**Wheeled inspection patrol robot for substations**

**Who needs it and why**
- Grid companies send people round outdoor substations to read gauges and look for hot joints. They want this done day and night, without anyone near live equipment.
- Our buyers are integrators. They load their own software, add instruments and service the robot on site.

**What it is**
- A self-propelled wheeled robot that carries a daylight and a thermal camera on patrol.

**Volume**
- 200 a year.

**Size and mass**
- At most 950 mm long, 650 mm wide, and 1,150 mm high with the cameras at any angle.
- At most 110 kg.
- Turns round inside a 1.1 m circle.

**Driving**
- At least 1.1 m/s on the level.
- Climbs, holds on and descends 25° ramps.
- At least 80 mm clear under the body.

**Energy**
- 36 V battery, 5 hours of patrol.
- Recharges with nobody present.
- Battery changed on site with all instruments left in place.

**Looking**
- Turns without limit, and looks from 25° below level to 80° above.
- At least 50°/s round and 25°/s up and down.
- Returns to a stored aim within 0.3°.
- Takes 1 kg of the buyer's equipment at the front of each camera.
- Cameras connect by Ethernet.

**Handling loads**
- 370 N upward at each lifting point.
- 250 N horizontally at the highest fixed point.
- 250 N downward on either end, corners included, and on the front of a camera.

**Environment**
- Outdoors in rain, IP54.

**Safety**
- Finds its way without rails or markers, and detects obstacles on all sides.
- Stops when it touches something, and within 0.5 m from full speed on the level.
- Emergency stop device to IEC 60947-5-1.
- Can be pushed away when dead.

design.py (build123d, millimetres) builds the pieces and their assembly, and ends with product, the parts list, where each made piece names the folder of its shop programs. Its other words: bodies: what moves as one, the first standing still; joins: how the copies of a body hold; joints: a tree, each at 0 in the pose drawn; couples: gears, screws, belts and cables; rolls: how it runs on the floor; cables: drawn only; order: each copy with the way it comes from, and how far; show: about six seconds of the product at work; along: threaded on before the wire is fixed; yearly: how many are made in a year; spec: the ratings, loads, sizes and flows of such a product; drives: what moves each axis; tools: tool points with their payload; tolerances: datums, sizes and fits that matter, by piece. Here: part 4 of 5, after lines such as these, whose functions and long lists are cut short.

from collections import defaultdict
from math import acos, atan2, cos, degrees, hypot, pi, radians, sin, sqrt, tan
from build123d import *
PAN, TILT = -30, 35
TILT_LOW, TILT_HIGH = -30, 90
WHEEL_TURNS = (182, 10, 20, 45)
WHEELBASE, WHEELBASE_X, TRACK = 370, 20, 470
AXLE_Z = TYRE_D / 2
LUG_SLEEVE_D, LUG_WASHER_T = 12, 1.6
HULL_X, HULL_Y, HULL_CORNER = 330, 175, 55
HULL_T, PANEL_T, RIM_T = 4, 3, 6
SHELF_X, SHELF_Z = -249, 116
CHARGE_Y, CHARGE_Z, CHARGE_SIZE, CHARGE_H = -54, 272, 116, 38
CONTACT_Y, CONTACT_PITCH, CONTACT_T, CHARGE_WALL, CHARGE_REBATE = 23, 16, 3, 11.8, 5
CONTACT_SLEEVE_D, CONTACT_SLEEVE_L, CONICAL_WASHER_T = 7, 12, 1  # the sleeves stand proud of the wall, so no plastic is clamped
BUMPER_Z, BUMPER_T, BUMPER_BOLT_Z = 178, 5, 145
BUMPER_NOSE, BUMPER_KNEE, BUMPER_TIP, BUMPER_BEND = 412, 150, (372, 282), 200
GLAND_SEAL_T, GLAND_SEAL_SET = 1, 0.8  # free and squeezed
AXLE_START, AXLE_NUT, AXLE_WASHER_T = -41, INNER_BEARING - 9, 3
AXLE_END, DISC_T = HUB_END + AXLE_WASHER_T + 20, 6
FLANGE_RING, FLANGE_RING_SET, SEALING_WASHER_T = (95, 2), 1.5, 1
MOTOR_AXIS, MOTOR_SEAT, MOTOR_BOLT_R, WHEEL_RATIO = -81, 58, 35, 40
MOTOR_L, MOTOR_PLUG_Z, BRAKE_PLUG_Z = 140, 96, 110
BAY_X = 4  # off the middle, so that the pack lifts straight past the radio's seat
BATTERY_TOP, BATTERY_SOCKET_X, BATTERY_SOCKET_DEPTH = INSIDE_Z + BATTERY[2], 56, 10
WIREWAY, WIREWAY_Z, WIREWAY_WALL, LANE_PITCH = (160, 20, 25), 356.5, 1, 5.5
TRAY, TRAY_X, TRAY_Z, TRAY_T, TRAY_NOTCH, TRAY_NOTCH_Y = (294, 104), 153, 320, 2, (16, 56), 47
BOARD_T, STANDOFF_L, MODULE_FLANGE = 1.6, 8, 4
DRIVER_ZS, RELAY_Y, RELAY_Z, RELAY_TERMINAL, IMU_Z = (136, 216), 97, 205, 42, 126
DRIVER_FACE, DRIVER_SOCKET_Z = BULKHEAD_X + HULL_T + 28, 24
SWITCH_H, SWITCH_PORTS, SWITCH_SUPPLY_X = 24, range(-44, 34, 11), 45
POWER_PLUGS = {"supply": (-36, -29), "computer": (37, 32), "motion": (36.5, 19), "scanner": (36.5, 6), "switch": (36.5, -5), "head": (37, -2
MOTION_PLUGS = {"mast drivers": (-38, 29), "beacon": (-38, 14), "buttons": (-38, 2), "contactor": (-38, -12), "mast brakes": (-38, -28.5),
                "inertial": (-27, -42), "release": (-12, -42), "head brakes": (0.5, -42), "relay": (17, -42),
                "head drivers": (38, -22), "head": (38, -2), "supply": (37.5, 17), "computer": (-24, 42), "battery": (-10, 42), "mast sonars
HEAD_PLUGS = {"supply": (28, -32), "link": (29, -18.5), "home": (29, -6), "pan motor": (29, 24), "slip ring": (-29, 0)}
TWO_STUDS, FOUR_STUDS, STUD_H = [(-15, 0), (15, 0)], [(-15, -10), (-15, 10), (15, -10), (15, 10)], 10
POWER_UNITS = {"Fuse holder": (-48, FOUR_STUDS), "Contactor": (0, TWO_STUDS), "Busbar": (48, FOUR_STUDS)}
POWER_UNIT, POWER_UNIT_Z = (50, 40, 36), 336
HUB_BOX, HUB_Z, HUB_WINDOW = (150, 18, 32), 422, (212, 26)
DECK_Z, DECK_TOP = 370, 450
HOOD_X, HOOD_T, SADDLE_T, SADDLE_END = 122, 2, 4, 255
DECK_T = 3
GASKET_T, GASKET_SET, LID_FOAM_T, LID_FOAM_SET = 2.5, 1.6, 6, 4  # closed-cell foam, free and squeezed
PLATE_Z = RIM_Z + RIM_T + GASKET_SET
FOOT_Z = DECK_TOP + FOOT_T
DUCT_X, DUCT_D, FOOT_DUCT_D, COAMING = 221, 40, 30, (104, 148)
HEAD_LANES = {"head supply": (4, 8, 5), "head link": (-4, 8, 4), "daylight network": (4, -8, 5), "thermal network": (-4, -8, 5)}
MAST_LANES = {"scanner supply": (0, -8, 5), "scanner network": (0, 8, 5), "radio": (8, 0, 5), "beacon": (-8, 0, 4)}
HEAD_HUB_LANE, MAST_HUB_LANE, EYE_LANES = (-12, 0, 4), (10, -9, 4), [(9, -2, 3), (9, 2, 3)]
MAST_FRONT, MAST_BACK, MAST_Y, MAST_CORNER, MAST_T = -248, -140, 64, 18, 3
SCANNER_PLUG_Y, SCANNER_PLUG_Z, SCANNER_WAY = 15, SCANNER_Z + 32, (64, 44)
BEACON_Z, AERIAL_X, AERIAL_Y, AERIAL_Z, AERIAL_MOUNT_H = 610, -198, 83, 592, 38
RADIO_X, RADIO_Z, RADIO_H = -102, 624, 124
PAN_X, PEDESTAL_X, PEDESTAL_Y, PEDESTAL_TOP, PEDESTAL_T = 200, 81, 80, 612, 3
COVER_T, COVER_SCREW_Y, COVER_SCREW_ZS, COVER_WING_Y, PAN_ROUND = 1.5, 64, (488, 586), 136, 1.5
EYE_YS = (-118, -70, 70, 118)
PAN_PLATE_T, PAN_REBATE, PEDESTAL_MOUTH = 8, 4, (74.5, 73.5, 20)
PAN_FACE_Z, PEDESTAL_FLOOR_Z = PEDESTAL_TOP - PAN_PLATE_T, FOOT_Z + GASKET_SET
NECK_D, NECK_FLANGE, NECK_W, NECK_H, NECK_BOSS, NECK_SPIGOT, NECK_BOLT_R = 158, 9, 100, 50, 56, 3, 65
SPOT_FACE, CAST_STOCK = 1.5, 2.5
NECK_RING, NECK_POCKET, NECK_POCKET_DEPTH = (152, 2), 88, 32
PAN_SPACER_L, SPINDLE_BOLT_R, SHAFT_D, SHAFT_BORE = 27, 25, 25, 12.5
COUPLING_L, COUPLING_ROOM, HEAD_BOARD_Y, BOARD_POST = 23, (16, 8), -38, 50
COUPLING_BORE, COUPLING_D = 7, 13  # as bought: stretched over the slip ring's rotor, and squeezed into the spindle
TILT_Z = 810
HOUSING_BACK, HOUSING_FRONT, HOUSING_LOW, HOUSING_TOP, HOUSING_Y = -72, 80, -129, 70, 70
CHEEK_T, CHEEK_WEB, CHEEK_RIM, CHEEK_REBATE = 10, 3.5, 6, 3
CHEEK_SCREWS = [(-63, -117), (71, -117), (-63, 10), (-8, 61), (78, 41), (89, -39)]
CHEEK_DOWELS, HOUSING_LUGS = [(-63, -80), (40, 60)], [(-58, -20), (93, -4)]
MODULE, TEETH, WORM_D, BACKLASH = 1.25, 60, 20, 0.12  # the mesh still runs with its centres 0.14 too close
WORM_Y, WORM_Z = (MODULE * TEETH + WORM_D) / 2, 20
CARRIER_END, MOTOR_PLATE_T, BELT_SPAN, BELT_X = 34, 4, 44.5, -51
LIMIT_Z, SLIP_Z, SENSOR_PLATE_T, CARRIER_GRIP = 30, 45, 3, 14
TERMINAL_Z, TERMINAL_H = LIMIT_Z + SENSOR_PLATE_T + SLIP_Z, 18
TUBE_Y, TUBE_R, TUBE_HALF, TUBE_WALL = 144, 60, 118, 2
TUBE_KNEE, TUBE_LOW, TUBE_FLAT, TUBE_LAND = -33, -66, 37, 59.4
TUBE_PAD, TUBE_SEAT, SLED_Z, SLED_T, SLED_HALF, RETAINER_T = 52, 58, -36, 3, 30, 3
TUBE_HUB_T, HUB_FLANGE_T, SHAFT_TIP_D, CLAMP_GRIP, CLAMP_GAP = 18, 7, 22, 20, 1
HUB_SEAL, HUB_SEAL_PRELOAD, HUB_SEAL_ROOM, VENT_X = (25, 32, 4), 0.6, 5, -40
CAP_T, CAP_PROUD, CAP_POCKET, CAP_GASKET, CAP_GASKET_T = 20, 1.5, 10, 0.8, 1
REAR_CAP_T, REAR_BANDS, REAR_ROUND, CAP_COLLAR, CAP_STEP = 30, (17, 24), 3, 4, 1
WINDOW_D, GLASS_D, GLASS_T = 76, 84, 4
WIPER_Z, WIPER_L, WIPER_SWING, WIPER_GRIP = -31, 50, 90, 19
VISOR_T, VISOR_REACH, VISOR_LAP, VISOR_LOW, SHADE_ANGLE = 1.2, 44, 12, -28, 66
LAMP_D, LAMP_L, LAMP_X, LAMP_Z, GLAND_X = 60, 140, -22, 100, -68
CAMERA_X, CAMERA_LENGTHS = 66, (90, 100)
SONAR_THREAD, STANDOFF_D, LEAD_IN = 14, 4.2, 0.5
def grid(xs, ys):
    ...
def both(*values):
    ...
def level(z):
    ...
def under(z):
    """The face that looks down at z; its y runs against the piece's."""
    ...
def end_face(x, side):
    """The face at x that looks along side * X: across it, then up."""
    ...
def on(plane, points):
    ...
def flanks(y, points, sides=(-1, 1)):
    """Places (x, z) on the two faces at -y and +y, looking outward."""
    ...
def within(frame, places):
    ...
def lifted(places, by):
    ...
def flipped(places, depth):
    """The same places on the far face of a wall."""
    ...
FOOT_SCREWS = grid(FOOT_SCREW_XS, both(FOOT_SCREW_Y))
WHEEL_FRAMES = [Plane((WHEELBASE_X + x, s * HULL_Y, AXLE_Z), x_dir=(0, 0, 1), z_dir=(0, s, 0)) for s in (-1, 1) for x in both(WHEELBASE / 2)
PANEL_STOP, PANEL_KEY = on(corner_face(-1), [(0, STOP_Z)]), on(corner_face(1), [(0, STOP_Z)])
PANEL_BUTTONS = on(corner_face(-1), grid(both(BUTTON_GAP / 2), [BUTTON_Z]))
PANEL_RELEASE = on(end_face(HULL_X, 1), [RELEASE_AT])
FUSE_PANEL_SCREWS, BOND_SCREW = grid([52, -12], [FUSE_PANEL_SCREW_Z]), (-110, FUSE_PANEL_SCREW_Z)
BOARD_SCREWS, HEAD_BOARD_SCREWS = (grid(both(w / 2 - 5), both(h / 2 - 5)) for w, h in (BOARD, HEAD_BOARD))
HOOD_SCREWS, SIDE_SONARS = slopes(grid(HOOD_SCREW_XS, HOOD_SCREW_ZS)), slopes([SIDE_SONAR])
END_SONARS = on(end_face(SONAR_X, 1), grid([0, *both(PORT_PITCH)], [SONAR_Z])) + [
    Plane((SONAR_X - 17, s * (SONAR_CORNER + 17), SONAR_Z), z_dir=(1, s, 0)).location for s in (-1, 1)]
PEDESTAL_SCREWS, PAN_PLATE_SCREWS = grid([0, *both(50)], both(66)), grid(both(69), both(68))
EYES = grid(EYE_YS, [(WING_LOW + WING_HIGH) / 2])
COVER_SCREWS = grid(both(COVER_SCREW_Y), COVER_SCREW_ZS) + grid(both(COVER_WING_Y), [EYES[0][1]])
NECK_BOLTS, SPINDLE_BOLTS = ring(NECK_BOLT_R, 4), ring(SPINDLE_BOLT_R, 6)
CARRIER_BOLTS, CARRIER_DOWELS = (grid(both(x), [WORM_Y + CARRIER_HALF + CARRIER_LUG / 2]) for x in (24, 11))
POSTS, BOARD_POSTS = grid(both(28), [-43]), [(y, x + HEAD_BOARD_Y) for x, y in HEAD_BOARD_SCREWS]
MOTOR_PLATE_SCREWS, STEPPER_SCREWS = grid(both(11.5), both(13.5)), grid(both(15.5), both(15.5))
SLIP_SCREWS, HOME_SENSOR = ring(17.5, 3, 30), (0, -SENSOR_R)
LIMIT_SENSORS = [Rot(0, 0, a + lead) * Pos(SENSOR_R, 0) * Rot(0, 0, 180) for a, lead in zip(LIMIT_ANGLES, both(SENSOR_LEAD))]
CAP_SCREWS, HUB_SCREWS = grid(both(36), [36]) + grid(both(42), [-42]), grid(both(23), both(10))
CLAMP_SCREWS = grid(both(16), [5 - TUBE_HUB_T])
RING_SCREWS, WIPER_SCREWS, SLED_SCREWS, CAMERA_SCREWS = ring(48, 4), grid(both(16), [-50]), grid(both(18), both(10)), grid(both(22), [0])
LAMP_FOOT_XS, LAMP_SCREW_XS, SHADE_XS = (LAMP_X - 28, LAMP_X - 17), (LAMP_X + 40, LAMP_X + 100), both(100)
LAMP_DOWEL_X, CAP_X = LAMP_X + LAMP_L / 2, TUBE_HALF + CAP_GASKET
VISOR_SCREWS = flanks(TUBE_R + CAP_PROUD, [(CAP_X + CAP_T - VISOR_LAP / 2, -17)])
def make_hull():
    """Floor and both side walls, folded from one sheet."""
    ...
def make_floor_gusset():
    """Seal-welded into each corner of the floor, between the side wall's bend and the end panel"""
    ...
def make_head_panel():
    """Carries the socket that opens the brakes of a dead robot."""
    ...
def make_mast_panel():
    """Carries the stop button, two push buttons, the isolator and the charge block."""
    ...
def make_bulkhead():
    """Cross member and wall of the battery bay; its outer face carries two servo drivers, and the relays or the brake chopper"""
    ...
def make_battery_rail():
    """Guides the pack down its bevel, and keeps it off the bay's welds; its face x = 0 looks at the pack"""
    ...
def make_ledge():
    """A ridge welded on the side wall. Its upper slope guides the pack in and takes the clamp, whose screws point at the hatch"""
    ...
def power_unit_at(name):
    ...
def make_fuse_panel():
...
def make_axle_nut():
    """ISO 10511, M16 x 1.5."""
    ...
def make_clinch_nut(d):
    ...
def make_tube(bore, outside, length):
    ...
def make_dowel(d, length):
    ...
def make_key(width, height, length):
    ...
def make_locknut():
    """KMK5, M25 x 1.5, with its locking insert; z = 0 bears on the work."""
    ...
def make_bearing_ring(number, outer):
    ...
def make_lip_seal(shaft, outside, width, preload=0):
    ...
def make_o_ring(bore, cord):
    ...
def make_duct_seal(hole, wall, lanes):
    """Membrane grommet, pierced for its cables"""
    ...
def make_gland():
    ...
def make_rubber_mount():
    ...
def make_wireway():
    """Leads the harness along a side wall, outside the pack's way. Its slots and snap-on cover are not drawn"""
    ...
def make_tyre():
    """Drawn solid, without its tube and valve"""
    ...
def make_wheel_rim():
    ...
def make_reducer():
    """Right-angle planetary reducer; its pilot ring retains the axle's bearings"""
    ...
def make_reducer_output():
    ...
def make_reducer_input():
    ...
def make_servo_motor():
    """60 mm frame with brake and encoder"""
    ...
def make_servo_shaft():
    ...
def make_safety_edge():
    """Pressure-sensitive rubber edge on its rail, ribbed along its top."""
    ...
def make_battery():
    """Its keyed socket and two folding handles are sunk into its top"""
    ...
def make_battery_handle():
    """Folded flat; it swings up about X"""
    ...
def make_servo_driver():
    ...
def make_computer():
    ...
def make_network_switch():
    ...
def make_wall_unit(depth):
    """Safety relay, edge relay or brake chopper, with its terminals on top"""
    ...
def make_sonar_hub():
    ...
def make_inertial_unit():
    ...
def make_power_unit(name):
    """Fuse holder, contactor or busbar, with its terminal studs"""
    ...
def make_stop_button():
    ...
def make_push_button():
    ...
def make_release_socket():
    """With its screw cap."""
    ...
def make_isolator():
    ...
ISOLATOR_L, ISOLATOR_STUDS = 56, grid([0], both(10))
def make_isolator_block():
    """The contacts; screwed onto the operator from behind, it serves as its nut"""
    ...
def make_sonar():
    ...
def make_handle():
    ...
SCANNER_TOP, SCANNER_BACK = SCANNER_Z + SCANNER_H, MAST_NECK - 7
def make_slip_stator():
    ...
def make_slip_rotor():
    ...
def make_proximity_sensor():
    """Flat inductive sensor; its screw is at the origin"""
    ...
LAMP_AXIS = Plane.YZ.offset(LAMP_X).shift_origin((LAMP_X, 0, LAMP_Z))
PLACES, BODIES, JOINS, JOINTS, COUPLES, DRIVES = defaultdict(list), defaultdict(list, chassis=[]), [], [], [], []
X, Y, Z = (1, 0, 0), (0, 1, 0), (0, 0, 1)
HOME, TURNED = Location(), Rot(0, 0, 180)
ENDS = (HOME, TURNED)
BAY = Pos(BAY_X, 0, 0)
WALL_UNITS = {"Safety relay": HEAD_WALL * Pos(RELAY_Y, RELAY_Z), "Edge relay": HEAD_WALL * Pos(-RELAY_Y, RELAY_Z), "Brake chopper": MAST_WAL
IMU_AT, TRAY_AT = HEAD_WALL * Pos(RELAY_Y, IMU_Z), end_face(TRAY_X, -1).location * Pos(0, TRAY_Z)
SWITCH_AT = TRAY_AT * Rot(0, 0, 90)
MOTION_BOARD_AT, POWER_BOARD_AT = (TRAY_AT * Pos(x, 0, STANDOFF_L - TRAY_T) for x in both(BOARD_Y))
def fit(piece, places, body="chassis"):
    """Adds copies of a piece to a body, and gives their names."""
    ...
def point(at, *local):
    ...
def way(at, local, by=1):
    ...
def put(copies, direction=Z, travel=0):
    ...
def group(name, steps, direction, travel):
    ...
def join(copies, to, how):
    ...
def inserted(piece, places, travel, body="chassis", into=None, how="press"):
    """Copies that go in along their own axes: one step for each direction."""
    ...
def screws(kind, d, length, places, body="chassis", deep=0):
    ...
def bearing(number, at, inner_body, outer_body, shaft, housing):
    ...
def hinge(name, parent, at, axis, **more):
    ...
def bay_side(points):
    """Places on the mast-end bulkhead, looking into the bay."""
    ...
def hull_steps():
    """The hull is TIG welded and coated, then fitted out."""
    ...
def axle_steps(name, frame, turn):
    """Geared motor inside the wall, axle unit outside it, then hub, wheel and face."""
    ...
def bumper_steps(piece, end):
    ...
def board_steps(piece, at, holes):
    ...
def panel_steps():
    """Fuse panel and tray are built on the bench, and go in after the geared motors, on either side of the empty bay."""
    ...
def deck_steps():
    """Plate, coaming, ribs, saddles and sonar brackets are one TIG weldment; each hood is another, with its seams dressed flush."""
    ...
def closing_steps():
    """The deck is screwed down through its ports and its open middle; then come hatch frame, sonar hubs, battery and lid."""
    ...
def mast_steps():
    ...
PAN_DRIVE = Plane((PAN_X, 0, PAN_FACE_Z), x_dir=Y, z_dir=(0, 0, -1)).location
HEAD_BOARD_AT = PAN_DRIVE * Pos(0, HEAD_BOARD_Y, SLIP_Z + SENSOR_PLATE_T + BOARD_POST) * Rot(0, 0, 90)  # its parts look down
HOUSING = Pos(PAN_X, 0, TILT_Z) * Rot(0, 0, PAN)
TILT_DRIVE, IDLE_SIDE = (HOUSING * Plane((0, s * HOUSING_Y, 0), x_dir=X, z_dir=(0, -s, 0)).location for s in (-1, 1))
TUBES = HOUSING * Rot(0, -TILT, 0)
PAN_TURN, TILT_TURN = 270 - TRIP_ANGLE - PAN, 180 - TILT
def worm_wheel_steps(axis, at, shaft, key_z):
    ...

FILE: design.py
def worm_steps(axis, parent, base, at, turn, wheel, torque, speed):
    """Stepper, 2:1 belt and 60:1 worm; the carrier slides into mesh, and is then dowelled and screwed to base. Its shim is picked to leave the worm no end play."""
    worm_body, rotor = axis + " worm", axis + " rotor"
    line = at * Plane((0, WORM_Y, WORM_Z), x_dir=(0, -1, 0), z_dir=X).location
    spun, mouth = line * Rot(0, 0, TEETH * turn), at * CARRIER_MOUTH.location
    motor_at, out, back = mouth * Pos(0, -BELT_SPAN), way(mouth, Z), way(mouth, Z, -1)
    carrier, worm = fit("Worm carrier", at, parent), fit("Worm", spun, worm_body)
    big_at, small_at = spun * Pos(0, 0, BELT_X) * Rot(180, 0, 0), motor_at * Pos(0, 0, -BELT_X - CARRIER_END)
    big, small = fit("Pulley 40T", big_at, worm_body), fit("Pulley 20T", small_at, rotor)
    motor, shaft, belt = fit("Stepper", motor_at, parent), fit("Stepper shaft", motor_at, rotor), fit("Belt", mouth * Pos(0, 0, -BELT_X - CARRIER_END), parent)
    hinge(worm_body, parent, line, way(at, X))
    hinge(rotor, parent, motor_at, way(at, X))
    COUPLES.append({"follows": worm_body, "drive": axis, "ratio": -TEETH, "between": worm + wheel})
    COUPLES.append({"follows": rotor, "drive": worm_body, "between": small + big, "belt": belt[0]})
    # x 120 x 0.45: the motor gives 0.15 N m at the pan's 1200 rpm and 0.3 at the tilt's 600; the worm's 3.6 degrees lock it
    DRIVES.append({"joint": axis, "by": motor + shaft, "rated": torque, "peak": 15, "speed": speed})
    cartridge = [put(worm), put(bearing(6000, line * Pos(0, 0, CARRIER_END - 8), worm_body, parent, worm, []), back, 12),
                 put(bearing(6000, line * Pos(0, 0, -CARRIER_END), worm_body, parent, worm, []), out, 35)]
    geared = [put(carrier), put(fit("Worm shim", line * Pos(0, 0, CARRIER_END), parent), out, 75), *group(worm_body + " shaft", cartridge, out, 75),
              put(fit("Motor plate", mouth, parent), out, 30), *screws("Button", 3, 10, within(mouth, on(level(MOTOR_PLATE_T), MOTOR_PLATE_SCREWS)), parent),
              put(big, out, 20), *screws("Set", 3, 6, within(big_at, on(end_face(9.5, 1), [(0, -7.75)])), worm_body)]
    return [*group(worm_body, geared, way(at, Y), 70), *inserted("Dowel 4x24", within(at, on(level(-6), CARRIER_DOWELS)), 50, parent, carrier + base),
            *screws("Cap", 5, 20, within(at, on(level(CARRIER_GRIP), CARRIER_BOLTS)), parent),
            {"put": motor + shaft, "path": [way(mouth, Z, -26), way(at, Y, 80)]}, *screws("Button", 3, 8, within(motor_at, on(level(MOTOR_PLATE_T), STEPPER_SCREWS)), parent),
            put(small, out, 20), *screws("Set", 3, 4, within(small_at, on(end_face(6, 1), [(0, -7.75)])), rotor),
            {"put": belt, "in_place": "wound"}]  # the closed belt is slipped over the pulleys with the motor slid in, then tensioned


def cheek_steps(piece, at):
    """Gives the cheek, the step of its lip seal and the step of its gasket."""
    plate, middle = fit(piece, at, "pan"), (at * Pos(0, 0, -CAP_GASKET / 2)).position
    gasket = Pos(middle) * Rot(0, 0, PAN) * Rot(90, 0, 0) * Pos(0, 0, -CAP_GASKET_T / 2)
    seal = join(fit("Seal 25x40x5", at * Pos(0, 0, -CHEEK_T), "pan"), plate, "press")
    return plate, put(seal, way(at, Z, -1), SHAFT_END - HOUSING_Y), put(fit("Cheek gasket", gasket, "pan"), way(at, Z), 12)


def cheek_screws(side):
    return screws("Sunk", 4, 20, within(HOUSING, flanks(HOUSING_Y + CHEEK_T, CHEEK_SCREWS, [side])), "pan")


def sensor_steps(places, body):
    return [*inserted("Proximity sensor", places, 10, body), *screws("Cap", 3, 10, lifted(places, 6), body)]


def housing_steps(spindle):
    """The tilt drive is built on its cheek and slid into the housing, whose other side stays open for the wiring. Gives the tilt shaft too."""
    spun, inward, outward = TILT_DRIVE * Rot(0, 0, TILT_TURN), way(TILT_DRIVE, Z), way(TILT_DRIVE, Z, -1)
    shaft, housing = fit("Tilt shaft", spun * Pos(0, 0, HOUSING_Y), "tilt"), fit("Tilt housing", HOUSING, "pan")
    wheel, key, pinned = worm_wheel_steps("tilt", spun, shaft, WORM_Z)
    plate, seal, gasket = cheek_steps("Drive cheek", TILT_DRIVE)
    cross = [put(shaft), key, *group("tilt wheel", pinned, outward, 90), put(bearing(6005, IDLE_SIDE * Pos(0, 0, -4), "tilt", "pan", shaft, []), inward, 60)]
    terminals = TILT_DRIVE * Pos(0, POSTS[0][1], TERMINAL_Z)
    # A tube through the empty seal bore backs the inner ring while the shaft is pressed in; the seal then goes on over the shaft's end
    drive = [put(plate), put(bearing(6005, TILT_DRIVE * Pos(0, 0, -4), "tilt", "pan", shaft, plate), inward, 16), *group("tilt shaft", cross, inward, 60), seal, gasket,
             *worm_steps("tilt", "pan", plate, TILT_DRIVE, TILT_TURN, wheel, 10, 30), *inserted("Post M5x30", within(TILT_DRIVE, on(level(0), POSTS)), 40, "pan"),
             {"put": fit("Limit plate", TILT_DRIVE * Pos(0, 0, LIMIT_Z), "pan"), "path": [way(TILT_DRIVE, Z, 20), way(TILT_DRIVE, Y, -60)]},
             *sensor_steps(within(TILT_DRIVE, lifted(LIMIT_SENSORS, LIMIT_Z + SENSOR_PLATE_T)), "pan"),
             *inserted("Post M5x45", within(TILT_DRIVE, on(level(LIMIT_Z + SENSOR_PLATE_T), POSTS)), 50, "pan"), put(fit("Terminal block", terminals, "pan"), inward, 20),
             *screws("Button", 5, 10, within(TILT_DRIVE, on(level(TERMINAL_Z + MODULE_FLANGE), POSTS)), "pan")]
    hinge("tilt", "pan", HOUSING, outward, range=[TILT_LOW - TILT, TILT_HIGH - TILT])
    return shaft, [put(housing), *inserted("Dowel 4x12", within(HOUSING, flanks(HOUSING_Y - 7, CHEEK_DOWELS)), 15, "pan", housing), *group("tilt drive", drive, outward, 190), *cheek_screws(-1),
                   put(fit("Rain skirt", HOUSING * Pos(0, 0, HOUSING_LOW), "pan"), (0, 0, -1), 20), put(spindle, (0, 0, -1), 30),
                   *screws("Sunk", 4, 20, within(HOUSING, on(under(HOUSING_LOW - SKIRT_T - 8), SPINDLE_BOLTS)), "pan")]


def wiper_steps(front):
    """The daylight window's wiper, parked; its bush passes a grommet in the glass."""
    at = front * Pos(0, WIPER_Z, CAP_POCKET)
    parked, ahead = at * Rot(0, 0, WIPER_SWING / 2), way(at, Z)
    motor, shaft = fit("Wiper drive", at, "tilt"), fit("Wiper shaft", parked, "wiper")
    hinge("wiper", "tilt", at, ahead, range=[-WIPER_SWING, 0])
    DRIVES.append({"joint": "wiper", "by": motor + shaft, "rated": 0.15, "peak": 0.3, "speed": 180})
    return [put(motor + shaft, way(at, Z, -1), 30), *screws("Cap", 3, 25, within(front, flipped(on(level(CAP_POCKET), WIPER_SCREWS), WIPER_GRIP)), "tilt"),
            put(join(fit("Wiper arm", parked, "wiper"), shaft, "press") + [fit(piece, parked, "wiper")[0] for piece in ("Wiper leaf", "Wiper spine", "Wiper blade")], ahead, 20)]


def tube_steps(piece, side, camera, shaft):
    """side: where the tube lies; its hub looks the other way. The tube goes on the shaft with its camera in it;
    through its open rear the hub's clamp is then tightened and the leads are plugged in."""
    at = TUBES * Pos(0, side * TUBE_Y, 0)
    hub, front, rear = at * Plane((0, -side * TUBE_PAD, 0), x_dir=(-1, 0, 0), z_dir=(0, -side, 0)).location, at * end_face(CAP_X, 1).location, at * end_face(-CAP_X, -1).location
    ahead, astern, up, bench = way(at, X), way(at, X, -1), way(at, Z), at * Pos(CAMERA_X, 0, 0) * ENDS[side > 0]
    pane, sled = fit(camera + " window", front * Pos(0, 0, CAP_POCKET), "tilt"), fit("Sled", bench, "tilt")
    bezel = [put(fit("Bezel", front, "tilt")), put(fit("O-ring 79x2.5", front * Pos(0, 0, CAP_POCKET + GLASS_T + 1), "tilt"), astern, 20), put(pane, astern, 20),
             put(fit("Window ring", front * Pos(0, 0, CAP_POCKET - RETAINER_T), "tilt"), astern, 15), *screws("Button", 3, 8, within(front, on(under(CAP_POCKET - RETAINER_T), RING_SCREWS)), "tilt")]
    if side < 0:
        bezel += inserted("Wiper seal", [front * Pos(0, WIPER_Z, CAP_POCKET + GLASS_T)], 15, "tilt", pane, "snap") + wiper_steps(front)
    bezel += [put(fit("Visor", at, "tilt"), up, 100), *screws("Button", 3, 6, within(at, lifted(VISOR_SCREWS, VISOR_T)), "tilt")]
    body = join(fit("Tube hub", hub, "tilt"), shaft, "clamp")
    seal = join(fit("Seal 25x32x4", hub * under(TUBE_SEAT - TUBE_PAD + HUB_SEAL[2]).location, "tilt"), body, "press")
    clamp = [put(body), put(seal, way(hub, Z), 10), put(join(fit("Hub cap", hub, "tilt"), shaft, "clamp"), ahead, 30),
             *screws("Cap", 5, 30, within(hub, on(end_face(CLAMP_GRIP, 1), CLAMP_SCREWS)), "tilt")]
    nuts = inserted("Clinch nut M4", within(bench, flipped(flanks(TUBE_PAD, SLED_SCREWS, [1]), SLED_T)), 4, "tilt", sled)
    carried = [put(sled), *nuts, put(fit(camera + " camera", at * Pos(CAMERA_X, 0, SLED_Z + SLED_T), "tilt"), up, 60), *screws("Button", 4, 8, within(bench, on(under(SLED_Z), CAMERA_SCREWS)), "tilt")]
    wall = within(at, flanks(TUBE_SEAT, HUB_SCREWS, [-side])) + within(bench, flanks(TUBE_SEAT, SLED_SCREWS, [1]))
    steps = [put(fit(piece, at, "tilt")), {"group": piece.lower() + " hub", "steps": clamp}, {"put": [f"@{piece.lower()} hub"], "path": [way(hub, Z, -9 - HUB_SEAL_ROOM), way(at, X, -160)]},
             *group(piece.lower() + " sled", carried, ahead, 130), *inserted("Sealing washer M4", wall, 5, "tilt"), *screws("Button", 4, 14, lifted(wall, SEALING_WASHER_T), "tilt"),
             *inserted("Membrane vent", within(at, flanks(TUBE_SEAT, [(VENT_X, 0)], [-side])), 10, "tilt"),
             put(fit("Cap gasket", front * Pos(0, 0, -(CAP_GASKET + CAP_GASKET_T) / 2), "tilt"), ahead, 10),
             *group(piece.lower() + " bezel", bezel, ahead, 20), *screws("Sunk", 4, 30, within(front, on(level(CAP_T), CAP_SCREWS)), "tilt")]
    if side < 0:
        foot = fit("Lamp foot", at * Pos(0, 0, TUBE_LAND), "tilt")
        lamp = [put(fit("Lamp", at * LAMP_AXIS.location, "tilt") + fit("Lamp lens", at * LAMP_AXIS.location, "tilt")), put(foot, way(at, Z, -1), 10),
                put(join(fit("Dowel 5x12", at * Pos(LAMP_DOWEL_X, 0, TUBE_LAND - 5), "tilt"), foot, "press"), way(at, Z, -1), 10),
                *screws("Sunk", 4, 20, within(at, on(under(TUBE_LAND), grid(LAMP_SCREW_XS, [0]))), "tilt")]
        steps += [*inserted("Gland M12", [at * Pos(GLAND_X, 0, TUBE_LAND)], 12, "tilt"), *group("lamp", lamp, up, 30),
                  *screws("Cap", 4, 20, within(at, on(level(TUBE_LAND + LAMP_FOOT_T), grid(LAMP_FOOT_XS, [0]))), "tilt")]
    else:
        steps += [*inserted("Shade spacer", within(at, on(level(TUBE_LAND), grid(SHADE_XS, [0]))), 10, "tilt"), put(fit("Sunshade", at, "tilt"), up, 60),
                  *screws("Button", 4, 10, within(at, on(level(TUBE_R + CAP_PROUD + 0.05 + VISOR_T), grid(SHADE_XS, [0]))), "tilt")]
    key = join(fit("Key 6x6x18", hub * Pos(SHAFT_TIP_D / 2 - 3.5, 0, TUBE_Y - TUBE_PAD - TIP_KEYS[1]), "tilt"), shaft, "press")
    return [put(key, astern, 12), *group(piece.lower(), steps, way(at, Y, side), 40), put(fit("Cap gasket", rear * Pos(0, 0, -(CAP_GASKET + CAP_GASKET_T) / 2), "tilt"), astern, 10),
            put(fit("Rear cap", rear, "tilt"), astern, 10), *screws("Sunk", 4, 40, within(rear, on(level(REAR_CAP_T), CAP_SCREWS)), "tilt")]


def pan_steps():
    """The whole pan and tilt unit, built and wired on the pedestal's lid; the idle cheek closes it last. Gives the tilt shaft too."""
    spun, top, down = PAN_DRIVE * Rot(0, 0, PAN_TURN), Pos(PAN_X, 0, PEDESTAL_TOP), (0, 0, -1)
    neck, spindle, plate = fit("Neck", top), fit("Spindle", spun, "pan"), fit("Pan plate", PAN_DRIVE)
    hinge("pan", "chassis", top, Z)
    wheel, key, pinned = worm_wheel_steps("pan", spun, spindle, WORM_Z - 1)
    shaft, housing = housing_steps(spindle)
    cover, *sealing = cheek_steps("Idle cheek", IDLE_SIDE)
    slip_at, spot_faces = PAN_DRIVE * Pos(0, 0, SLIP_Z + SENSOR_PLATE_T), within(top, on(level(NECK_FLANGE - SPOT_FACE), NECK_BOLTS))
    rotor = fit("Slip ring rotor", slip_at, "pan")
    sleeve = join(fit("Slip ring sleeve", slip_at * Pos(0, 0, -2 - COUPLING_L), "pan"), rotor + spindle, "press")  # it lets the rotor float
    slip = [put(fit("Slip plate", PAN_DRIVE * Pos(0, 0, SLIP_Z))), *sensor_steps([PAN_DRIVE * Pos(*HOME_SENSOR, SLIP_Z) * Rot(0, 0, 90) * Rot(180, 0, 0)], "chassis"),
            put(fit("Slip ring", slip_at) + rotor, down, 25), *screws("Button", 3, 6, within(slip_at, on(level(2.5), SLIP_SCREWS))), put(sleeve, Z, 15)]
    return shaft, [
        put(neck), put(join(fit("Seal 30x42x7", top * Pos(0, 0, NECK_BOSS - 7)), neck, "press"), Z, 10),
        put(bearing(6005, top * Pos(0, 0, 12 + PAN_SPACER_L - NECK_SPIGOT), "pan", "chassis", spindle, neck), down, 55),
        put(fit("Neck ring", top * Pos(0, 0, 12 - NECK_SPIGOT)), down, 45), put(fit("Long sleeve", top * Pos(0, 0, 12 - NECK_SPIGOT), "pan"), down, 45),
        put(bearing(6005, top * Pos(0, 0, -NECK_SPIGOT), "pan", "chassis", spindle, neck), down, 15), put(fit("O-ring 152x2", top * Pos(0, 0, FLANGE_RING_SET / 2)), down, 10), put(plate, down, 10),
        *inserted("Sealing washer", spot_faces, 50), *screws("Cap", 6, 16, lifted(spot_faces, SEALING_WASHER_T)), *group("tilt housing", housing, Z, 110),
        put(fit("Short sleeve", PAN_DRIVE * Pos(0, 0, NECK_SPIGOT - PAN_PLATE_T), "pan"), down, 50), key, *group("pan wheel", pinned, down, 40),
        put(fit("Locknut KMK5", spun * Pos(0, 0, HUB_END_Z), "pan"), down, 12), *worm_steps("pan", "chassis", plate, PAN_DRIVE, PAN_TURN, wheel, 8, 60),
        *inserted("Post M5x45", within(PAN_DRIVE, on(level(0), POSTS)), 50), *group("slip ring", slip, down, 70), *screws("Button", 5, 10, within(slip_at, on(level(0), POSTS))),
        *inserted("Post M3x50", within(slip_at, on(level(0), BOARD_POSTS)), 50), *board_steps("Head board", HEAD_BOARD_AT, HEAD_BOARD_SCREWS),
        *group("idle cheek", [put(cover), *sealing], way(IDLE_SIDE, Z, -1), 60), *cheek_screws(1),
        put(join(fit("Pan gasket", PAN_DRIVE * Pos(0, 0, -(GASKET_T + GASKET_SET) / 2)), plate, "glue"), down, 120)]


def head_steps():
    """The open pedestal is screwed down first. The pan and tilt unit is plugged to the deck's four leads above it, lowered in, and given its tubes."""
    base, plinth = Pos(PAN_X, 0, 0), fit("Head plinth", Pos(0, 0, DECK_TOP))
    sides, wings = (fit(piece, [base * end for end in ENDS]) for piece in ("Pedestal side", "Pedestal wing"))
    JOINS.extend([*pair, "weld"] for pair in zip(sides, wings))
    faces = [base * end_face(s * (PEDESTAL_X - PEDESTAL_T), s).location for s in (1, -1)]
    front, back = (join(fit(piece, at), sides + wings, "weld") for piece, at in zip(("Pedestal front", "Pedestal back"), faces))
    pedestal = [put(front), put(sides, (-1, 0, 0), 20), put(wings, Z, 60), put(back, (-1, 0, 0), 20),
                put(join(fit("Pedestal floor", base * Pos(0, 0, PEDESTAL_FLOOR_Z)), sides + front + back, "weld"), (0, 0, -1), 10),
                put(join(fit("Pedestal rim", PAN_DRIVE), wings + front + back, "weld"), Z, 10), *inserted("Sonar", within(faces[0], on(level(PEDESTAL_T), EYES)), 20)]
    shaft, unit_steps = pan_steps()
    corners = [{"put": step["put"], "path": [[0, 0, 25], [2 * (at.position.X - PAN_X), 2 * at.position.Y, 0]]}
               for at in within(PAN_DRIVE, on(under(-PAN_PLATE_T), PAN_PLATE_SCREWS)) for step in screws("Sunk", 5, 16, [at])]
    return [*group("plinth", [put(plinth), *inserted("Plinth seal", [Pos(DUCT_X, 0, FOOT_Z)], 12, into=plinth, how="snap")], Z, 20), *screws("Sunk", 5, 16, on(level(FOOT_Z), FOOT_SCREWS)),
            put(fit("Pedestal gasket", base * Pos(0, 0, FOOT_Z - (GASKET_T - GASKET_SET) / 2)), Z, 20), *inserted("Gasket stop", within(base, on(level(FOOT_Z), PEDESTAL_SCREWS)), 10),
            *group("pedestal", pedestal, Z, 20), *screws("Button", 5, 10, within(base, on(level(PEDESTAL_FLOOR_Z + PEDESTAL_T), PEDESTAL_SCREWS)), deep=150),
            *group("pan axis", unit_steps, Z, 130), *corners,
            *inserted("Pedestal cover", lifted(faces[1:], PEDESTAL_T), 20), *screws("Button", 3, 6, within(faces[1], on(level(PEDESTAL_T + COVER_T), COVER_SCREWS))),
            *tube_steps("Camera tube", -1, "Daylight", shaft), *tube_steps("Thermal tube", 1, "Thermal", shaft)]


WHEELS = ("near mast wheel", "near head wheel", "far mast wheel", "far head wheel")

ORDER = [*hull_steps(), *[step for wheel in zip(WHEELS, WHEEL_FRAMES, WHEEL_TURNS) for step in axle_steps(*wheel)], *bumper_steps("Head bumper", HOME), *bumper_steps("Mast bumper", TURNED),
         *panel_steps(), *deck_steps(), *head_steps(), *mast_steps(), *closing_steps()]
JOINTS.sort(key=lambda joint: ("chassis", "pan", "tilt").index(joint["on"]))


# ---------------------------------------------------------------- cables; only the lamp's loop shows

# Rails
#   36 V, 60 A fuse   battery > fuse holder > isolator > contactor > busbar, with the brake chopper on it; 10 mm2
#   36 V, 15 A fuses  busbar > four servo drivers, each 11 A at its rating and 14 A at its peak; 2.5 mm2
#   36 V, 10 A fuse   contactor's live stud > 10 mm2 link > the fuse holder's second way > power board; it stays on when the stop circuit opens
#   36 V, 10 A        charge contacts > the battery's fused charge port, whose diode keeps the bare contacts dead
#   24 V, 5 A         power board > scanner 0.9 A, network switch and radio 0.4 A, motion board 1.8 A: four brakes 1.2 A, safety and edge relays, contactor coil, beacon
#   24 V, 5 A         power board > head board > two stepper drivers of 1.5 A; through a 0.5 A fuse, three proximity sensors
#   12 V, 5 A         power board > computer 2.1 A, sonar hubs and inertial unit 0.4 A
#   12 V, 5 A         head board > two ways of the slip ring > terminal block > cameras and wiper 1 A on a 2 A fuse, lamp 0.8 A on a 1.5 A fuse; each has a return way of its own
#   0 V               bonded to the hull at one point, by 10 mm2 from the busbar to a screw in the bulkhead
# Drives, sensors and switches
#   wheel motor and encoder: the driver's two cables; drivers: CAN, quick stop and safe torque off from the motion board
#   CAN: the last driver on each bulkhead has its 120 ohm terminator switched on; computer and battery have none
#   wheel brakes: 24 V from the motion board's relay; when that is off, 24 V on the release socket opens them, and the robot can be pushed
#   stop button: two channels, each in series with a contact of the edge relay, into the safety relay, which latches. Its instant contact starts the four drivers' quick stop,
#   2 m/s2 or 0.63 s from full speed, and puts the head's drivers to sleep; 1 s later the other cuts their torque, the brakes and the contactor's coil.
#   The reset button works through the contactor's mirror contact
#   safety edges: the edge relay watches each one's 8k2 end resistor, and opens both channels for a pressed edge, a crushed lead or a cut one
#   battery: state of charge, current, temperature and the volts on its charge port, by CAN to the motion board
#   pan stepper and encoder, home sensor: head board; tilt stepper and encoder, both limit sensors, lamp: head board through the slip ring; wiper: the daylight camera's output
#   scanner, radio, computer, each camera (through the slip ring): a port of the switch; sonar hubs, inertial unit, head board: RS-485; push buttons, beacon: motion board
# Speed: 0.2 m/s within 1 m of what scanner or sonars see, so that it stops within the edge's travel; 0.4 m/s and 0.3 m/s2 on slopes over 10 degrees, 0.1 m/s down those over 18
# Only the leads of the pack's own plug lie under the hatch. Sockets share a housing only where they carry the same nets
# Plugs and ring terminals are not drawn

CABLES = []
RED, DARK, GREY, ORANGE, GREEN = "red rubber", "black rubber", "grey rubber", "orange rubber", "green rubber"
K, E = "keeps the last corner's", "takes the end's"


def run(d, corners, frame=HOME, body="chassis"):
    """The points of a cable through corners, with bends of 3.3 diameters' radius."""
    path = []
    for corner in corners:
        path.append([path[-1][k] if v is K else corners[-1][k] if v is E else v for k, v in enumerate(corner)])
    path = [(frame * Pos(*p)).position for p in path]
    ways = [(b - a).normalized() for a, b in zip(path, path[1:])]
    points = [(path[0], ways[0])]
    for p, a, b in zip(path[1:], ways, ways[1:]):
        cut = 3.3 * d * tan(radians(a.get_angle(b)) / 2)
        points += [(p - a * cut, a), (p + b * cut, b)]
    points.append((path[-1], ways[-1]))
    return [[body, [round(v, 2) for v in p], [round(v, 4) for v in heading]] for p, heading in points]


def cable(d, finish, *corners, frame=HOME, body="chassis", then=()):
    CABLES.append({"d": d, "finish": finish, "through": run(d, corners, frame, body) + list(then)})


def plug(board, name, shift=0):
    at, sockets = {"motion": (MOTION_BOARD_AT, MOTION_PLUGS), "power": (POWER_BOARD_AT, POWER_PLUGS), "head": (HEAD_BOARD_AT, HEAD_PLUGS)}[board]
    return point(at, sockets[name][0], sockets[name][1] + shift, BOARD_T + 6)


def port(k):
    return point(SWITCH_AT, SWITCH_PORTS[k], 0, SWITCH_H - 8)


def duct(side, lane, z):
    return side * DUCT_X + lane[0], lane[1], z


def stud(name, k, y=0, z=0):
    """Where a ring terminal leaves a stud on the fuse panel in the direction (y, z); without one, the stud's top."""
    up, across = POWER_UNITS[name][1][k]
    return point(power_unit_at(name), up + 4 * z, across - 4 * y, POWER_UNIT[2] + (STUD_H / 2 if y or z else STUD_H))


def terminal(name, x, depth=13):
    return point(WALL_UNITS[name], x, RELAY_TERMINAL, depth)


def battery_pin(y):
    return BAY_X + BATTERY_SOCKET_X, y, BATTERY_TOP - BATTERY_SOCKET_DEPTH


# Leads that pass the bay in a wireway: the x at which each runs out to the wall, its column (the sign gives the wall) and row there, and the x at which it leaves the wall
CROSSINGS = {"edge": (119, -3, 1, -255), "computer network": (118, -3, 3, -247), "computer supply": (124, -3, 4, -207), "near brake": (108, -2, 1, -211), "scanner supply": (117, -2, 2, -180),
             "mast sonars": (102, -2, 3, -193), "board minus": (103, -1, 1, -174), "board plus": (101, -1, 2, -127), "radio": (117, -1, 4, -183), "stop": (101, 1, 1, -116),
             "battery": (104, 1, 2, -171), "scanner network": (110, 1, 3, -185), "upper feed": (162, 1, 4, -170), "start button": (104, 2, 1, -197), "lower feed": (159, 2, 2, -180),
             "beacon": (103, 2, 3, -189), "reset button": (111, 2, 4, -247), "contactor": (105, 3, 1, -136), "far brake": (114, 3, 2, -221), "computer bus": (121, 3, 3, -242),
             "mast drivers": (116, 3, 4, -265)}
# Leads that turn back through the tray: the x at which each runs to a notch, the notch's side, and its height there
RETURNS = {"head supply": (120, -1, 322), "daylight network": (119, -1, 347), "thermal network": (119, -1, 366), "far brake": (128, 1, 321), "near brake": (115, 1, 325),
           "release": (117, 1, 331), "head link": (119, 1, 352), "head sonars": (119, 1, 362)}


def crossing(name, rise=None):
    """The corners through a wireway, toward the mast; rise: the height from which the lead climbs the wall."""
    start, column, row, end = CROSSINGS[name]
    y, z = (HULL_Y - HULL_T - WIREWAY[1] / 2 + (abs(column) - 2) * LANE_PITCH) * column / abs(column), WIREWAY_Z + (row - 2.5) * LANE_PITCH
    return (start, y, rise) if rise else (start, K, K), (K, y, z), (end, K, K)


def back_through(name):
    x, side, z = RETURNS[name]
    return (x, K, K), (K, side * TRAY_NOTCH_Y, z), (TRAY_X + 18, K, K)


def power_cables():
    isolator = [point(TURNED * PANEL_KEY[0], 4, y, -PANEL_T - ISOLATOR_L - 4.5) for _, y in ISOLATOR_STUDS]
    cable(7, RED, battery_pin(-22), (K, K, E), (-40, E, K), stud("Fuse holder", 1))
    cable(7, DARK, battery_pin(22), (K, K, E), (-40, E, K), stud("Busbar", 0))
    cable(7, RED, stud("Fuse holder", 3, y=-1), (K, -137, 330), (-170, K, K), (-225, K, E), isolator[1])
    cable(7, RED, isolator[0], (-213, -147, K), (-150, K, 292), (E, K, K), (K, E, K), stud("Contactor", 0, z=-1))
    cable(7, RED, stud("Contactor", 0, y=-1), stud("Fuse holder", 0, y=1))
    cable(7, RED, stud("Contactor", 1, y=1), stud("Busbar", 3, y=-1))
    cable(7, GREEN, stud("Busbar", 2, y=1), (E, E, 330), point(bay_side([BOND_SCREW])[0], 0, 0, 3.5))
    for finish, k, x in ((DARK, 0, 15), (RED, 1, 23)):
        cable(5, finish, stud("Busbar", k, z=-1), (K, K, 296 - 8 * k), (E, E, 280 - 8 * k), terminal("Brake chopper", x))
    for finish, side in ((RED, -1), (DARK, 1)):
        contact = (-HULL_X - CHARGE_H / 2 + 2, CHARGE_Y + side * (CONTACT_Y - CONTACT_PITCH / 2), CHARGE_Z - CHARGE_SIZE / 2 + 22)
        cable(4, finish, battery_pin(side * 9), (K, K, 364), (-60, 3 * side - 80, K), (-250, K, K), (-285, CHARGE_Y + side * 6, 350), (-300, K, CHARGE_Z), (E, K, K), contact)
    cable(4, RED, plug("power", "supply", 2.5), *crossing("board plus"), (E, -110, 369), (K, E, K), stud("Fuse holder", 2, z=1))
    cable(4, DARK, plug("power", "supply", -2.5), *crossing("board minus"), (-107, -110, 373), (E, E, K), stud("Busbar", 2, z=1))
    (low, high), busbar, face = (z + DRIVER_SOCKET_Z for z in DRIVER_ZS), power_unit_at("Busbar"), BAY_X + DRIVER_FACE
    for name, along, y, z in (("upper feed", 6, 34, high), ("lower feed", -6, -34, low)):
        cable(6, ORANGE, (face, y, z), (CROSSINGS[name][0], K, K), *crossing(name, high), (E, 100, E), point(busbar, along, -POWER_UNIT[1] / 2, 22))
    for across, y, z in ((12, -34, high), (3, 34, low)):
        cable(6, ORANGE, point(busbar, -POWER_UNIT[0] / 2, across, 24), (K, K, 288), (-185, K, K), (K, E, E), (BAY_X - DRIVER_FACE, y, z))


def drive_cables(end, axle_x):
    """The lower driver of an end serves the motor at +y, the upper one the other."""
    low, high = (z + DRIVER_SOCKET_Z for z in DRIVER_ZS)
    socket_y, face_z = HULL_Y + MOTOR_AXIS - 42, AXLE_Z + MOTOR_SEAT
    for side, z in ((1, low), (-1, high)):
        for d, finish, y, x in ((6, ORANGE, 27, abs(axle_x - BAY_X) - 5), (5, GREEN, 13, abs(axle_x - BAY_X) + 5)):
            cable(d, finish, (DRIVER_FACE, side * y, z), (x, K, K), (K, K, E), (x, side * socket_y, face_z + MOTOR_PLUG_Z), frame=BAY * end)
        name = "far brake" if side > 0 else "near brake"
        lead = (plug("motion", "head brakes", 1.5 * side), *back_through(name)) if axle_x > 0 else (plug("motion", "mast brakes", 1.5 * side), *crossing(name), (K, side * (socket_y - 14), E))
        cable(3, DARK, *lead, (E, side * (socket_y - 14), E), (axle_x, side * socket_y, face_z + BRAKE_PLUG_Z))
    cable(4, GREY, (DRIVER_FACE, 11, high), (DRIVER_FACE + 15, K, K), (K, E, E), (DRIVER_FACE, -11, low), frame=BAY * end)


def control_cables():
    high, gland_z, under_tray = DRIVER_ZS[1] + DRIVER_SOCKET_Z, BUMPER_BOLT_Z, TRAY_Z - TRAY[1] / 2 - 6
    cable(4, GREY, plug("motion", "mast drivers"), *crossing("mast drivers"), (K, E, E), (BAY_X - DRIVER_FACE, -20, high))
    cable(4, GREY, plug("motion", "head drivers"), (125, K, K), (K, 36, under_tray), (168, K, K), (K, E, E), (BAY_X + DRIVER_FACE, 20, high))
    cable(4, GREY, plug("motion", "inertial"), (E, K, K), (K, 154, 270), (K, K, E), point(IMU_AT, 17, 0, 10))
    cable(4, GREY, plug("motion", "battery"), *crossing("battery"), (-70, 100, 345), (E, E, K), battery_pin(0))
    cable(4, GREY, plug("motion", "contactor"), *crossing("contactor"), (E, 110, 297), (K, E, K), point(power_unit_at("Contactor"), -POWER_UNIT[0] / 2, -12, 10))
    cable(4, GREY, plug("motion", "relay"), (E, K, K), terminal("Safety relay", -21, 15))
    cable(4, GREY, terminal("Safety relay", -24, 7), (K, K, under_tray + 4), (K, E, K), terminal("Edge relay", 24, 7))
    stop = TURNED * PANEL_STOP[0]
    cable(4, GREY, terminal("Safety relay", 24, 18), (K, K, 258), *crossing("stop", 290), (*point(stop, 0, 0, -64)[:2], 320), (K, K, E), point(stop, 0, 0, -48))
    cable(4, DARK, plug("motion", "release"), *back_through("release"), (240, 40, K), (285, E, K), (K, K, E), point(PANEL_RELEASE[0], 0, 0, -22))
    for name, at, shift in zip(("start button", "reset button"), within(TURNED, PANEL_BUTTONS), both(1.5)):
        cable(3, GREY, plug("motion", "buttons", shift), *crossing(name), point(at, 0, 0, -56), point(at, 0, 0, -28))
    for side, lead in ((-1, [terminal("Edge relay", -24), (K, K, 262), *crossing("edge", 290), (-225, -70, 320), (-285, 0, 290), (-307, K, gland_z)]),
                       (1, [terminal("Edge relay", 18, 16), (K, K, under_tray), (165, -48, K), (250, K, K), (270, 0, 230), (K, K, gland_z)])):
        cable(4, DARK, *lead, (E, K, K), (WHEELBASE_X + side * (BUMPER_NOSE - 8), 0, BUMPER_Z - 19))
    cable(4, DARK, plug("power", "motion"), (103, K, K), (K, E, E), plug("motion", "supply"))
    cable(4, DARK, plug("power", "switch"), (112, K, K), (K, -60, 371), (K, E, E), point(SWITCH_AT, SWITCH_SUPPLY_X, 0, SWITCH_H - 8))
    for d, finish, start, name, x, side in ((4, GREY, plug("motion", "computer"), "computer bus", 20, 1), (4, DARK, plug("power", "computer"), "computer supply", 22, -1),
                                            (5, GREEN, port(3), "computer network", 10, -1)):
        cable(d, finish, start, *crossing(name), (E, side * 92, 330), (K, K, E), (SHELF_X + x, side * 70, SHELF_Z + 24))

    # Up the mast; a loop in its top lets the scanner's plugs come out through the carrier, to be screwed on
    for finish, start, lane, side in ((DARK, plug("power", "scanner"), "scanner supply", -1), (GREEN, port(5), "scanner network", 1)):
        cable(5, finish, start, *crossing(lane), duct(-1, MAST_LANES[lane], 352), (K, K, 490), (-170, side * 16, 550), (-162, side * 49, 680), (K, K, 840), (K, E, K), (K, K, E),
              (SCANNER_BACK + 8, side * SCANNER_PLUG_Y, SCANNER_PLUG_Z))
    cable(5, GREEN, port(4), *crossing("radio"), duct(-1, MAST_LANES["radio"], 348), (K, K, 485), (-158, K, 545), (K, K, 606), (E, K, K), (RADIO_X - 12, 0, RADIO_Z + 3))
    cable(4, GREY, plug("motion", "beacon"), *crossing("beacon"), duct(-1, MAST_LANES["beacon"], 358), (K, K, 530), (-208, K, 570), (K, K, E), (MAST_FRONT + 24, 0, BEACON_Z))
    for side in (-1, 1):
        cable(2.5, DARK, (RADIO_X - 18, side * 6.5, RADIO_Z), (K, K, 612), (-151, K, K), (-162, side * 34, 590), (E, side * 42, AERIAL_Z - 25), (K, E, K), (AERIAL_X, side * AERIAL_Y, AERIAL_Z - 16))

    # Up the pedestal; each lead lies in a loop on its floor, long enough to be plugged with the pan and tilt unit held above the rim
    ring_z = SLIP_Z + SENSOR_PLATE_T + 34
    for d, finish, start, lane, side, inner, end in (
            (5, DARK, plug("power", "head"), "head supply", 1, 0, plug("head", "supply")),
            (4, GREY, plug("motion", "head"), "head link", 1, 7, plug("head", "link")),
            (5, GREEN, port(6), "daylight network", -1, 0, point(PAN_DRIVE, -7, 2, ring_z)),
            (5, GREEN, port(7), "thermal network", -1, 7, point(PAN_DRIVE, -3, 7, ring_z))):
        loop = [(K, K, 475 + inner), (PAN_X + 68 - inner, K, K), (K, side * (67 - inner), K), (PAN_X - 62 + inner, K, K), (K, side * (30 - inner), K)]
        cable(d, finish, start, *back_through(lane), duct(1, HEAD_LANES[lane], K), *loop, (E, E, K), end)
    board = {name: point(PAN_DRIVE.inverse(), *plug("head", name)) for name in HEAD_PLUGS}
    cable(6, DARK, board["slip ring"], (K, K, 127), (E, E, K), (4, 4, ring_z), frame=PAN_DRIVE)
    cable(4, ORANGE, board["pan motor"], (K, K, 120), (58, E, K), (K, K, E), point(CARRIER_MOUTH.location, 0, -BELT_SPAN, -76), frame=PAN_DRIVE)
    cable(2.5, GREY, board["home"], (K, K, 116), (62, -40, K), (K, K, 70), (0, -63, K), (K, K, E), (0, HOME_SENSOR[1] - 4, SLIP_Z - 3), frame=PAN_DRIVE)


def hub_loop(y, out):
    """Down to the deck plate and up to a socket of the sonar hub: slack for drawing the hub 80 out over the hatch."""
    face = HOOD_X + HUB_BOX[2] + 3
    return (K, out, PLATE_Z + DECK_T + 4), (face + 16, K, K), (K, E, E), (face, y, HUB_Z)


def sonar_cables():
    for end, side, name, lane, lead in ((HOME, 1, "head sonars", HEAD_HUB_LANE, back_through), (TURNED, -1, "mast sonars", MAST_HUB_LANE, crossing)):
        x, y = DUCT_X + side * lane[0], side * lane[1]
        onward = run(4, [(x, y, PLATE_Z + 4), (K, K, 410), *hub_loop(-11 * side, -56 * side)], end)
        cable(4, GREY, plug("motion", name), *lead(name), duct(side, lane, K if side > 0 else 358), (K, K, PLATE_Z), then=onward)
    for end, middle in zip(ENDS, (1, -1)):
        cable(3, DARK, point(END_SONARS[0], 0, 0, -16), (244, K, K), *hub_loop(11 * middle, 56 * middle), frame=end)
        for k, side in enumerate((-1, 1)):
            cable(3, DARK, point(END_SONARS[1 + k], 0, 0, -16), (236, K, K), *hub_loop(38 * side, 102 * side), frame=end)
            cable(3, DARK, point(END_SONARS[3 + k], 0, 0, -16), point(END_SONARS[3 + k], 0, 0, -48), *hub_loop(52 * side, 118 * side), frame=end)
            cable(3, DARK, point(SIDE_SONARS[k], 0, 0, -16), point(SIDE_SONARS[k], 0, 0, -28), *hub_loop(66 * side, 134 * side), frame=end)
    x, z = PAN_X + PEDESTAL_X - 16, EYES[0][1]
    for side in (-1, 1):
        inner, outer = side * EYE_YS[2], side * EYE_YS[3]
        cable(3, DARK, (x, outer, z), (x - 12, K, K), (K, E, K), (x, inner + side * 3, z))
        cable(3, DARK, (x, inner - side * 3, z), (x - 12, K, K), (K, K, 484), duct(1, EYE_LANES[side > 0], K), (K, K, 432), *hub_loop(24 * side, 76 * side))


def head_cables():
    """The slip ring's loose wires go up the spindle to the terminal block; from there the leads of the tubes hang in a loop behind the tilt shaft's window."""
    rotor, pan = PAN_FACE_Z - SLIP_Z - SENSOR_PLATE_T + 8 - TILT_Z, {"frame": HOUSING, "body": "pan"}
    drive, face, middle = HOUSING.inverse() * TILT_DRIVE, TERMINAL_Z - HOUSING_Y + 13, -POSTS[0][1]
    cable(6, DARK, (0, 0, rotor), (K, K, -92), (K, 42, K), (52, K, K), (K, K, -30), (K, E, E), (22, face, middle), **pan)
    cable(4, ORANGE, (8, face - 3, middle - 9), (K, K, 20), (64, K, K), (K, E, E), point(drive * CARRIER_MOUTH.location, 0, -BELT_SPAN, -76), **pan)
    for at, side in zip(lifted(LIMIT_SENSORS, LIMIT_Z + SENSOR_PLATE_T + 3), (-1, 1)):
        cable(2.5, GREY, (17 * side, face - 8, middle - 9), (K, K, 24), (54 * side, K, K), point(drive * at, -15, 0, 0), point(drive * at, -4, 0, 0), **pan)
    back = [CAMERA_X + 40 - length for length in CAMERA_LENGTHS]
    lamp_lead = [(K, 20 - TUBE_Y, K), (GLAND_X, -TUBE_Y, K), (K, K, LAMP_Z), (LAMP_X - 12, -TUBE_Y, LAMP_Z)]
    for d, rise, y, z, onward in ((4, 0, SHAFT_WINDOW - 3, -2.4, [(K, 20 - TUBE_Y, K), (-110, K, K), (K, -TUBE_Y - 13, K), (back[0], -TUBE_Y - 13, -2.4)]),
                                  (4, 5, SHAFT_WINDOW + 4, 0, [(K, TUBE_Y - 20, K), (-110, K, K), (K, TUBE_Y + 13, K), (back[1], TUBE_Y + 13, 0)]),
                                  (3.2, -5, SHAFT_WINDOW - 4, 2.4, lamp_lead)):
        onward = run(d, [(-17, y, z), (0, K, K), *onward], TUBES, "tilt")
        cable(d, DARK, (-22, face, middle + rise), (-48 - rise, K, K), (K, y + 2 * z, -20), **pan, then=onward)
    cable(2.5, DARK, (back[0], -13, -16), (-4, K, K), (K, K, -42), (CAP_X + CAP_POCKET - WIPER_GRIP, -6, -42), frame=TUBES * Pos(0, -TUBE_Y, 0), body="tilt")


power_cables()
drive_cables(HOME, WHEELBASE_X + WHEELBASE / 2)
drive_cables(TURNED, WHEELBASE_X - WHEELBASE / 2)
control_cables()
sonar_cables()
head_cables()


def copies(name, piece):
    return [at * piece for at in PLACES[name]]


if __name__ == "__main__":
    assembly = Compound(children=[
        *copies("Hull", make_hull()),  # Hull
        *copies("Bulkhead", make_bulkhead()),  # Bulkhead
        *copies("Head panel", make_head_panel()),  # Head panel
        *copies("Mast panel", make_mast_panel()),  # Mast panel
        *copies("Shelf", make_shelf()),  # Shelf
        *copies("Battery rail", make_battery_rail()),  # Battery rail
        *copies("Ledge", make_ledge()),  # Ledge
        *copies("Floor gusset", make_floor_gusset()),  # Floor gusset
        *copies("Clinch nut M4", make_clinch_nut(4)),  # Clinch nut M4
        *copies("Bumper bar", make_bumper_bar()),  # Bumper bar
        *copies("Rim", make_rim()),  # Rim
        *copies("Lead gland", make_gland()),  # Lead gland
        *copies("Gland seal", make_tube(12, 17, GLAND_SEAL_T)),  # Gland seal
        *copies("Gland nut", make_nut(12, 17, 4)),  # Gland nut
        *copies("Release socket", make_release_socket()),  # Release socket
        *copies("Charge block", make_charge_block()),  # Charge block
        *copies("Charge contact", make_charge_contact()),  # Charge contact
        *copies("Contact sleeve", make_tube(4.3, CONTACT_SLEEVE_D, CONTACT_SLEEVE_L)),  # Contact sleeve
        *copies("Conical washer M4", make_tube(4.3, 9, CONICAL_WASHER_T)),  # Conical washer M4
        *copies("Terminal nut M4", make_nut(4, 7, 3.2)),  # Terminal nut M4
        *copies("Charge gasket", make_charge_gasket()),  # Charge gasket
        *copies("Stop button", make_stop_button()),  # Stop button
        *copies("Panel nut M22", make_nut(22, 27, 6)),  # Panel nut M22
        *copies("Isolator", make_isolator()),  # Isolator
        *copies("Isolator block", make_isolator_block()),  # Isolator block
        *copies("Push button", make_push_button()),  # Push button
        *copies("Panel nut M16", make_nut(16, 19, 4)),  # Panel nut M16
        *copies("Servo driver", make_servo_driver()),  # Servo driver
        *copies("Network switch", make_network_switch()),  # Network switch
        *copies("Safety relay", make_wall_unit(22)),  # Safety relay
        *copies("Edge relay", make_wall_unit(22.5)),  # Edge relay
        *copies("Wireway", make_wireway()),  # Wireway
        *copies("Fuse panel", make_fuse_panel()),  # Fuse panel
        *copies("Contactor", make_power_unit("Contactor")),  # Contactor
        *copies("Fuse holder", make_power_unit("Fuse holder")),  # Fuse holder
        *copies("Busbar", make_power_unit("Busbar")),  # Busbar
        *copies("Brake chopper", make_wall_unit(20)),  # Brake chopper
        *copies("Reducer", make_reducer()),  # Reducer
        *copies("Reducer output", make_reducer_output()),  # Reducer output
        *copies("Reducer input", make_reducer_input()),  # Reducer input
        *copies("Bearing housing", make_bearing_housing()),  # Bearing housing
        *copies("Axle", make_axle()),  # Axle
        *copies("Key 6x6x18", make_key(6, 6, 18)),  # Key 6x6x18
        *copies("Servo motor", make_servo_motor()),  # Servo motor
        *copies("Servo shaft", make_servo_shaft()),  # Servo shaft
        *copies("Tyre", make_tyre()),  # Tyre
        *copies("Seal 30x42x7", make_lip_seal(30, 42, 7)),  # Seal 30x42x7
        *copies("Bearing 6205 inner", make_bearing_ring(6205, False)),  # Bearing 6205 inner
        *copies("Bearing 6205 outer", make_bearing_ring(6205, True)),  # Bearing 6205 outer
        *copies("Axle ring", make_axle_ring()),  # Axle ring
        *copies("Short sleeve", make_short_sleeve()),  # Short sleeve
        *copies("Locknut KMK5", make_locknut()),  # Locknut KMK5
        *copies("O-ring 95x2", make_o_ring(*FLANGE_RING)),  # O-ring 95x2
        *copies("Sealing washer", make_tube(6.2, 11, SEALING_WASHER_T)),  # Sealing washer
        *copies("Hub", make_hub()),  # Hub
        *copies("Axle washer", make_tube(17, 30, AXLE_WASHER_T)),  # Axle washer
        *copies("Axle nut M16", make_axle_nut()),  # Axle nut M16
        *copies("Wheel rim", make_wheel_rim()),  # Wheel rim
        *copies("Lug sleeve", make_tube(8.4, LUG_SLEEVE_D, DISC_T)),  # Lug sleeve
        *copies("Lug washer", make_tube(8.4, 16, LUG_WASHER_T)),  # Lug washer
        *copies("Wheel face", make_wheel_face()),  # Wheel face
        *copies("Head bumper", make_head_bumper()),  # Head bumper
        *copies("Safety edge", make_safety_edge()),  # Safety edge
        *copies("Mast bumper", make_mast_bumper()),  # Mast bumper
        *copies("Bumper rib", make_bumper_rib()),  # Bumper rib
        *copies("Battery clamp", make_battery_clamp()),  # Battery clamp
        *copies("Tray bracket", make_tray_bracket()),  # Tray bracket
        *copies("Tray", make_tray()),  # Tray
        *copies("Battery pad", make_battery_pad()),  # Battery pad
        *copies("Inertial unit", make_inertial_unit()),  # Inertial unit
        *copies("Rubber mount", make_rubber_mount()),  # Rubber mount
        *copies("Standoff M3x8", make_tube(3, STANDOFF_D, STANDOFF_L)),  # Standoff M3x8
        *copies("Battery", make_battery()),  # Battery
        *copies("Battery handle", make_battery_handle()),  # Battery handle
        *copies("Computer", make_computer()),  # Computer
        *copies("Motion board", make_motion_board()),  # Motion board
        *copies("Power board", make_power_board()),  # Power board
        *copies("Deck plate", make_deck_plate()),  # Deck plate
        *copies("Coaming", make_coaming()),  # Coaming
        *copies("Mast duct seal", make_duct_seal(DUCT_D, DECK_T, [*MAST_LANES.values(), MAST_HUB_LANE])),  # Mast duct seal
        *copies("Head duct seal", make_duct_seal(DUCT_D, DECK_T, [*HEAD_LANES.values(), HEAD_HUB_LANE])),  # Head duct seal
        *copies("Deck rib", make_deck_rib()),  # Deck rib
        *copies("Saddle", make_saddle()),  # Saddle
        *copies("Hood", make_hood()),  # Hood
        *copies("Sonar hub", make_sonar_hub()),  # Sonar hub
        *copies("Clinch nut M5", make_clinch_nut(5)),  # Clinch nut M5
        *copies("Sonar bracket", make_sonar_bracket()),  # Sonar bracket
        *copies("Sonar", make_sonar()),  # Sonar
        *copies("Hood top", make_hood_top()),  # Hood top
        *copies("Hood end", make_hood_end()),  # Hood end
        *copies("Handle", make_handle()),  # Handle
        *copies("Deck gasket", make_deck_gasket()),  # Deck gasket
        *copies("Gasket stop", make_tube(6.4, 12, GASKET_SET)),  # Gasket stop
        *copies("Neck", make_neck()),  # Neck
        *copies("Spindle", make_spindle()),  # Spindle

        *copies("Worm wheel", make_worm_wheel()),  # Worm wheel
        *copies("Dowel 6x30", make_dowel(6, 30)),  # Dowel 6x30
        *copies("Key 8x7x16", make_key(8, 7, 16)),  # Key 8x7x16
        *copies("Slip plate", make_slip_plate()),  # Slip plate
        *copies("Proximity sensor", make_proximity_sensor()),  # Proximity sensor
        *copies("Slip ring", make_slip_stator()),  # Slip ring
        *copies("Slip ring rotor", make_slip_rotor()),  # Slip ring rotor
        *copies("Slip ring sleeve", make_tube(COUPLING_BORE, COUPLING_D, COUPLING_L)),  # Slip ring sleeve
        *copies("Bearing 6005 inner", make_bearing_ring(6005, False)),  # Bearing 6005 inner
        *copies("Bearing 6005 outer", make_bearing_ring(6005, True)),  # Bearing 6005 outer
        *copies("Neck ring", make_neck_ring()),  # Neck ring
        *copies("Long sleeve", make_long_sleeve()),  # Long sleeve
        *copies("Pan plate", make_pan_plate()),  # Pan plate
        *copies("O-ring 152x2", make_o_ring(*NECK_RING)),  # O-ring 152x2
        *copies("Pan gasket", make_pan_gasket()),  # Pan gasket
        *copies("Tilt shaft", make_tilt_shaft()),  # Tilt shaft
        *copies("Tilt housing", make_tilt_housing()),  # Tilt housing
        *copies("Drive cheek", make_drive_cheek()),  # Drive cheek
        *copies("Seal 25x40x5", make_lip_seal(25, 40, 5)),  # Seal 25x40x5
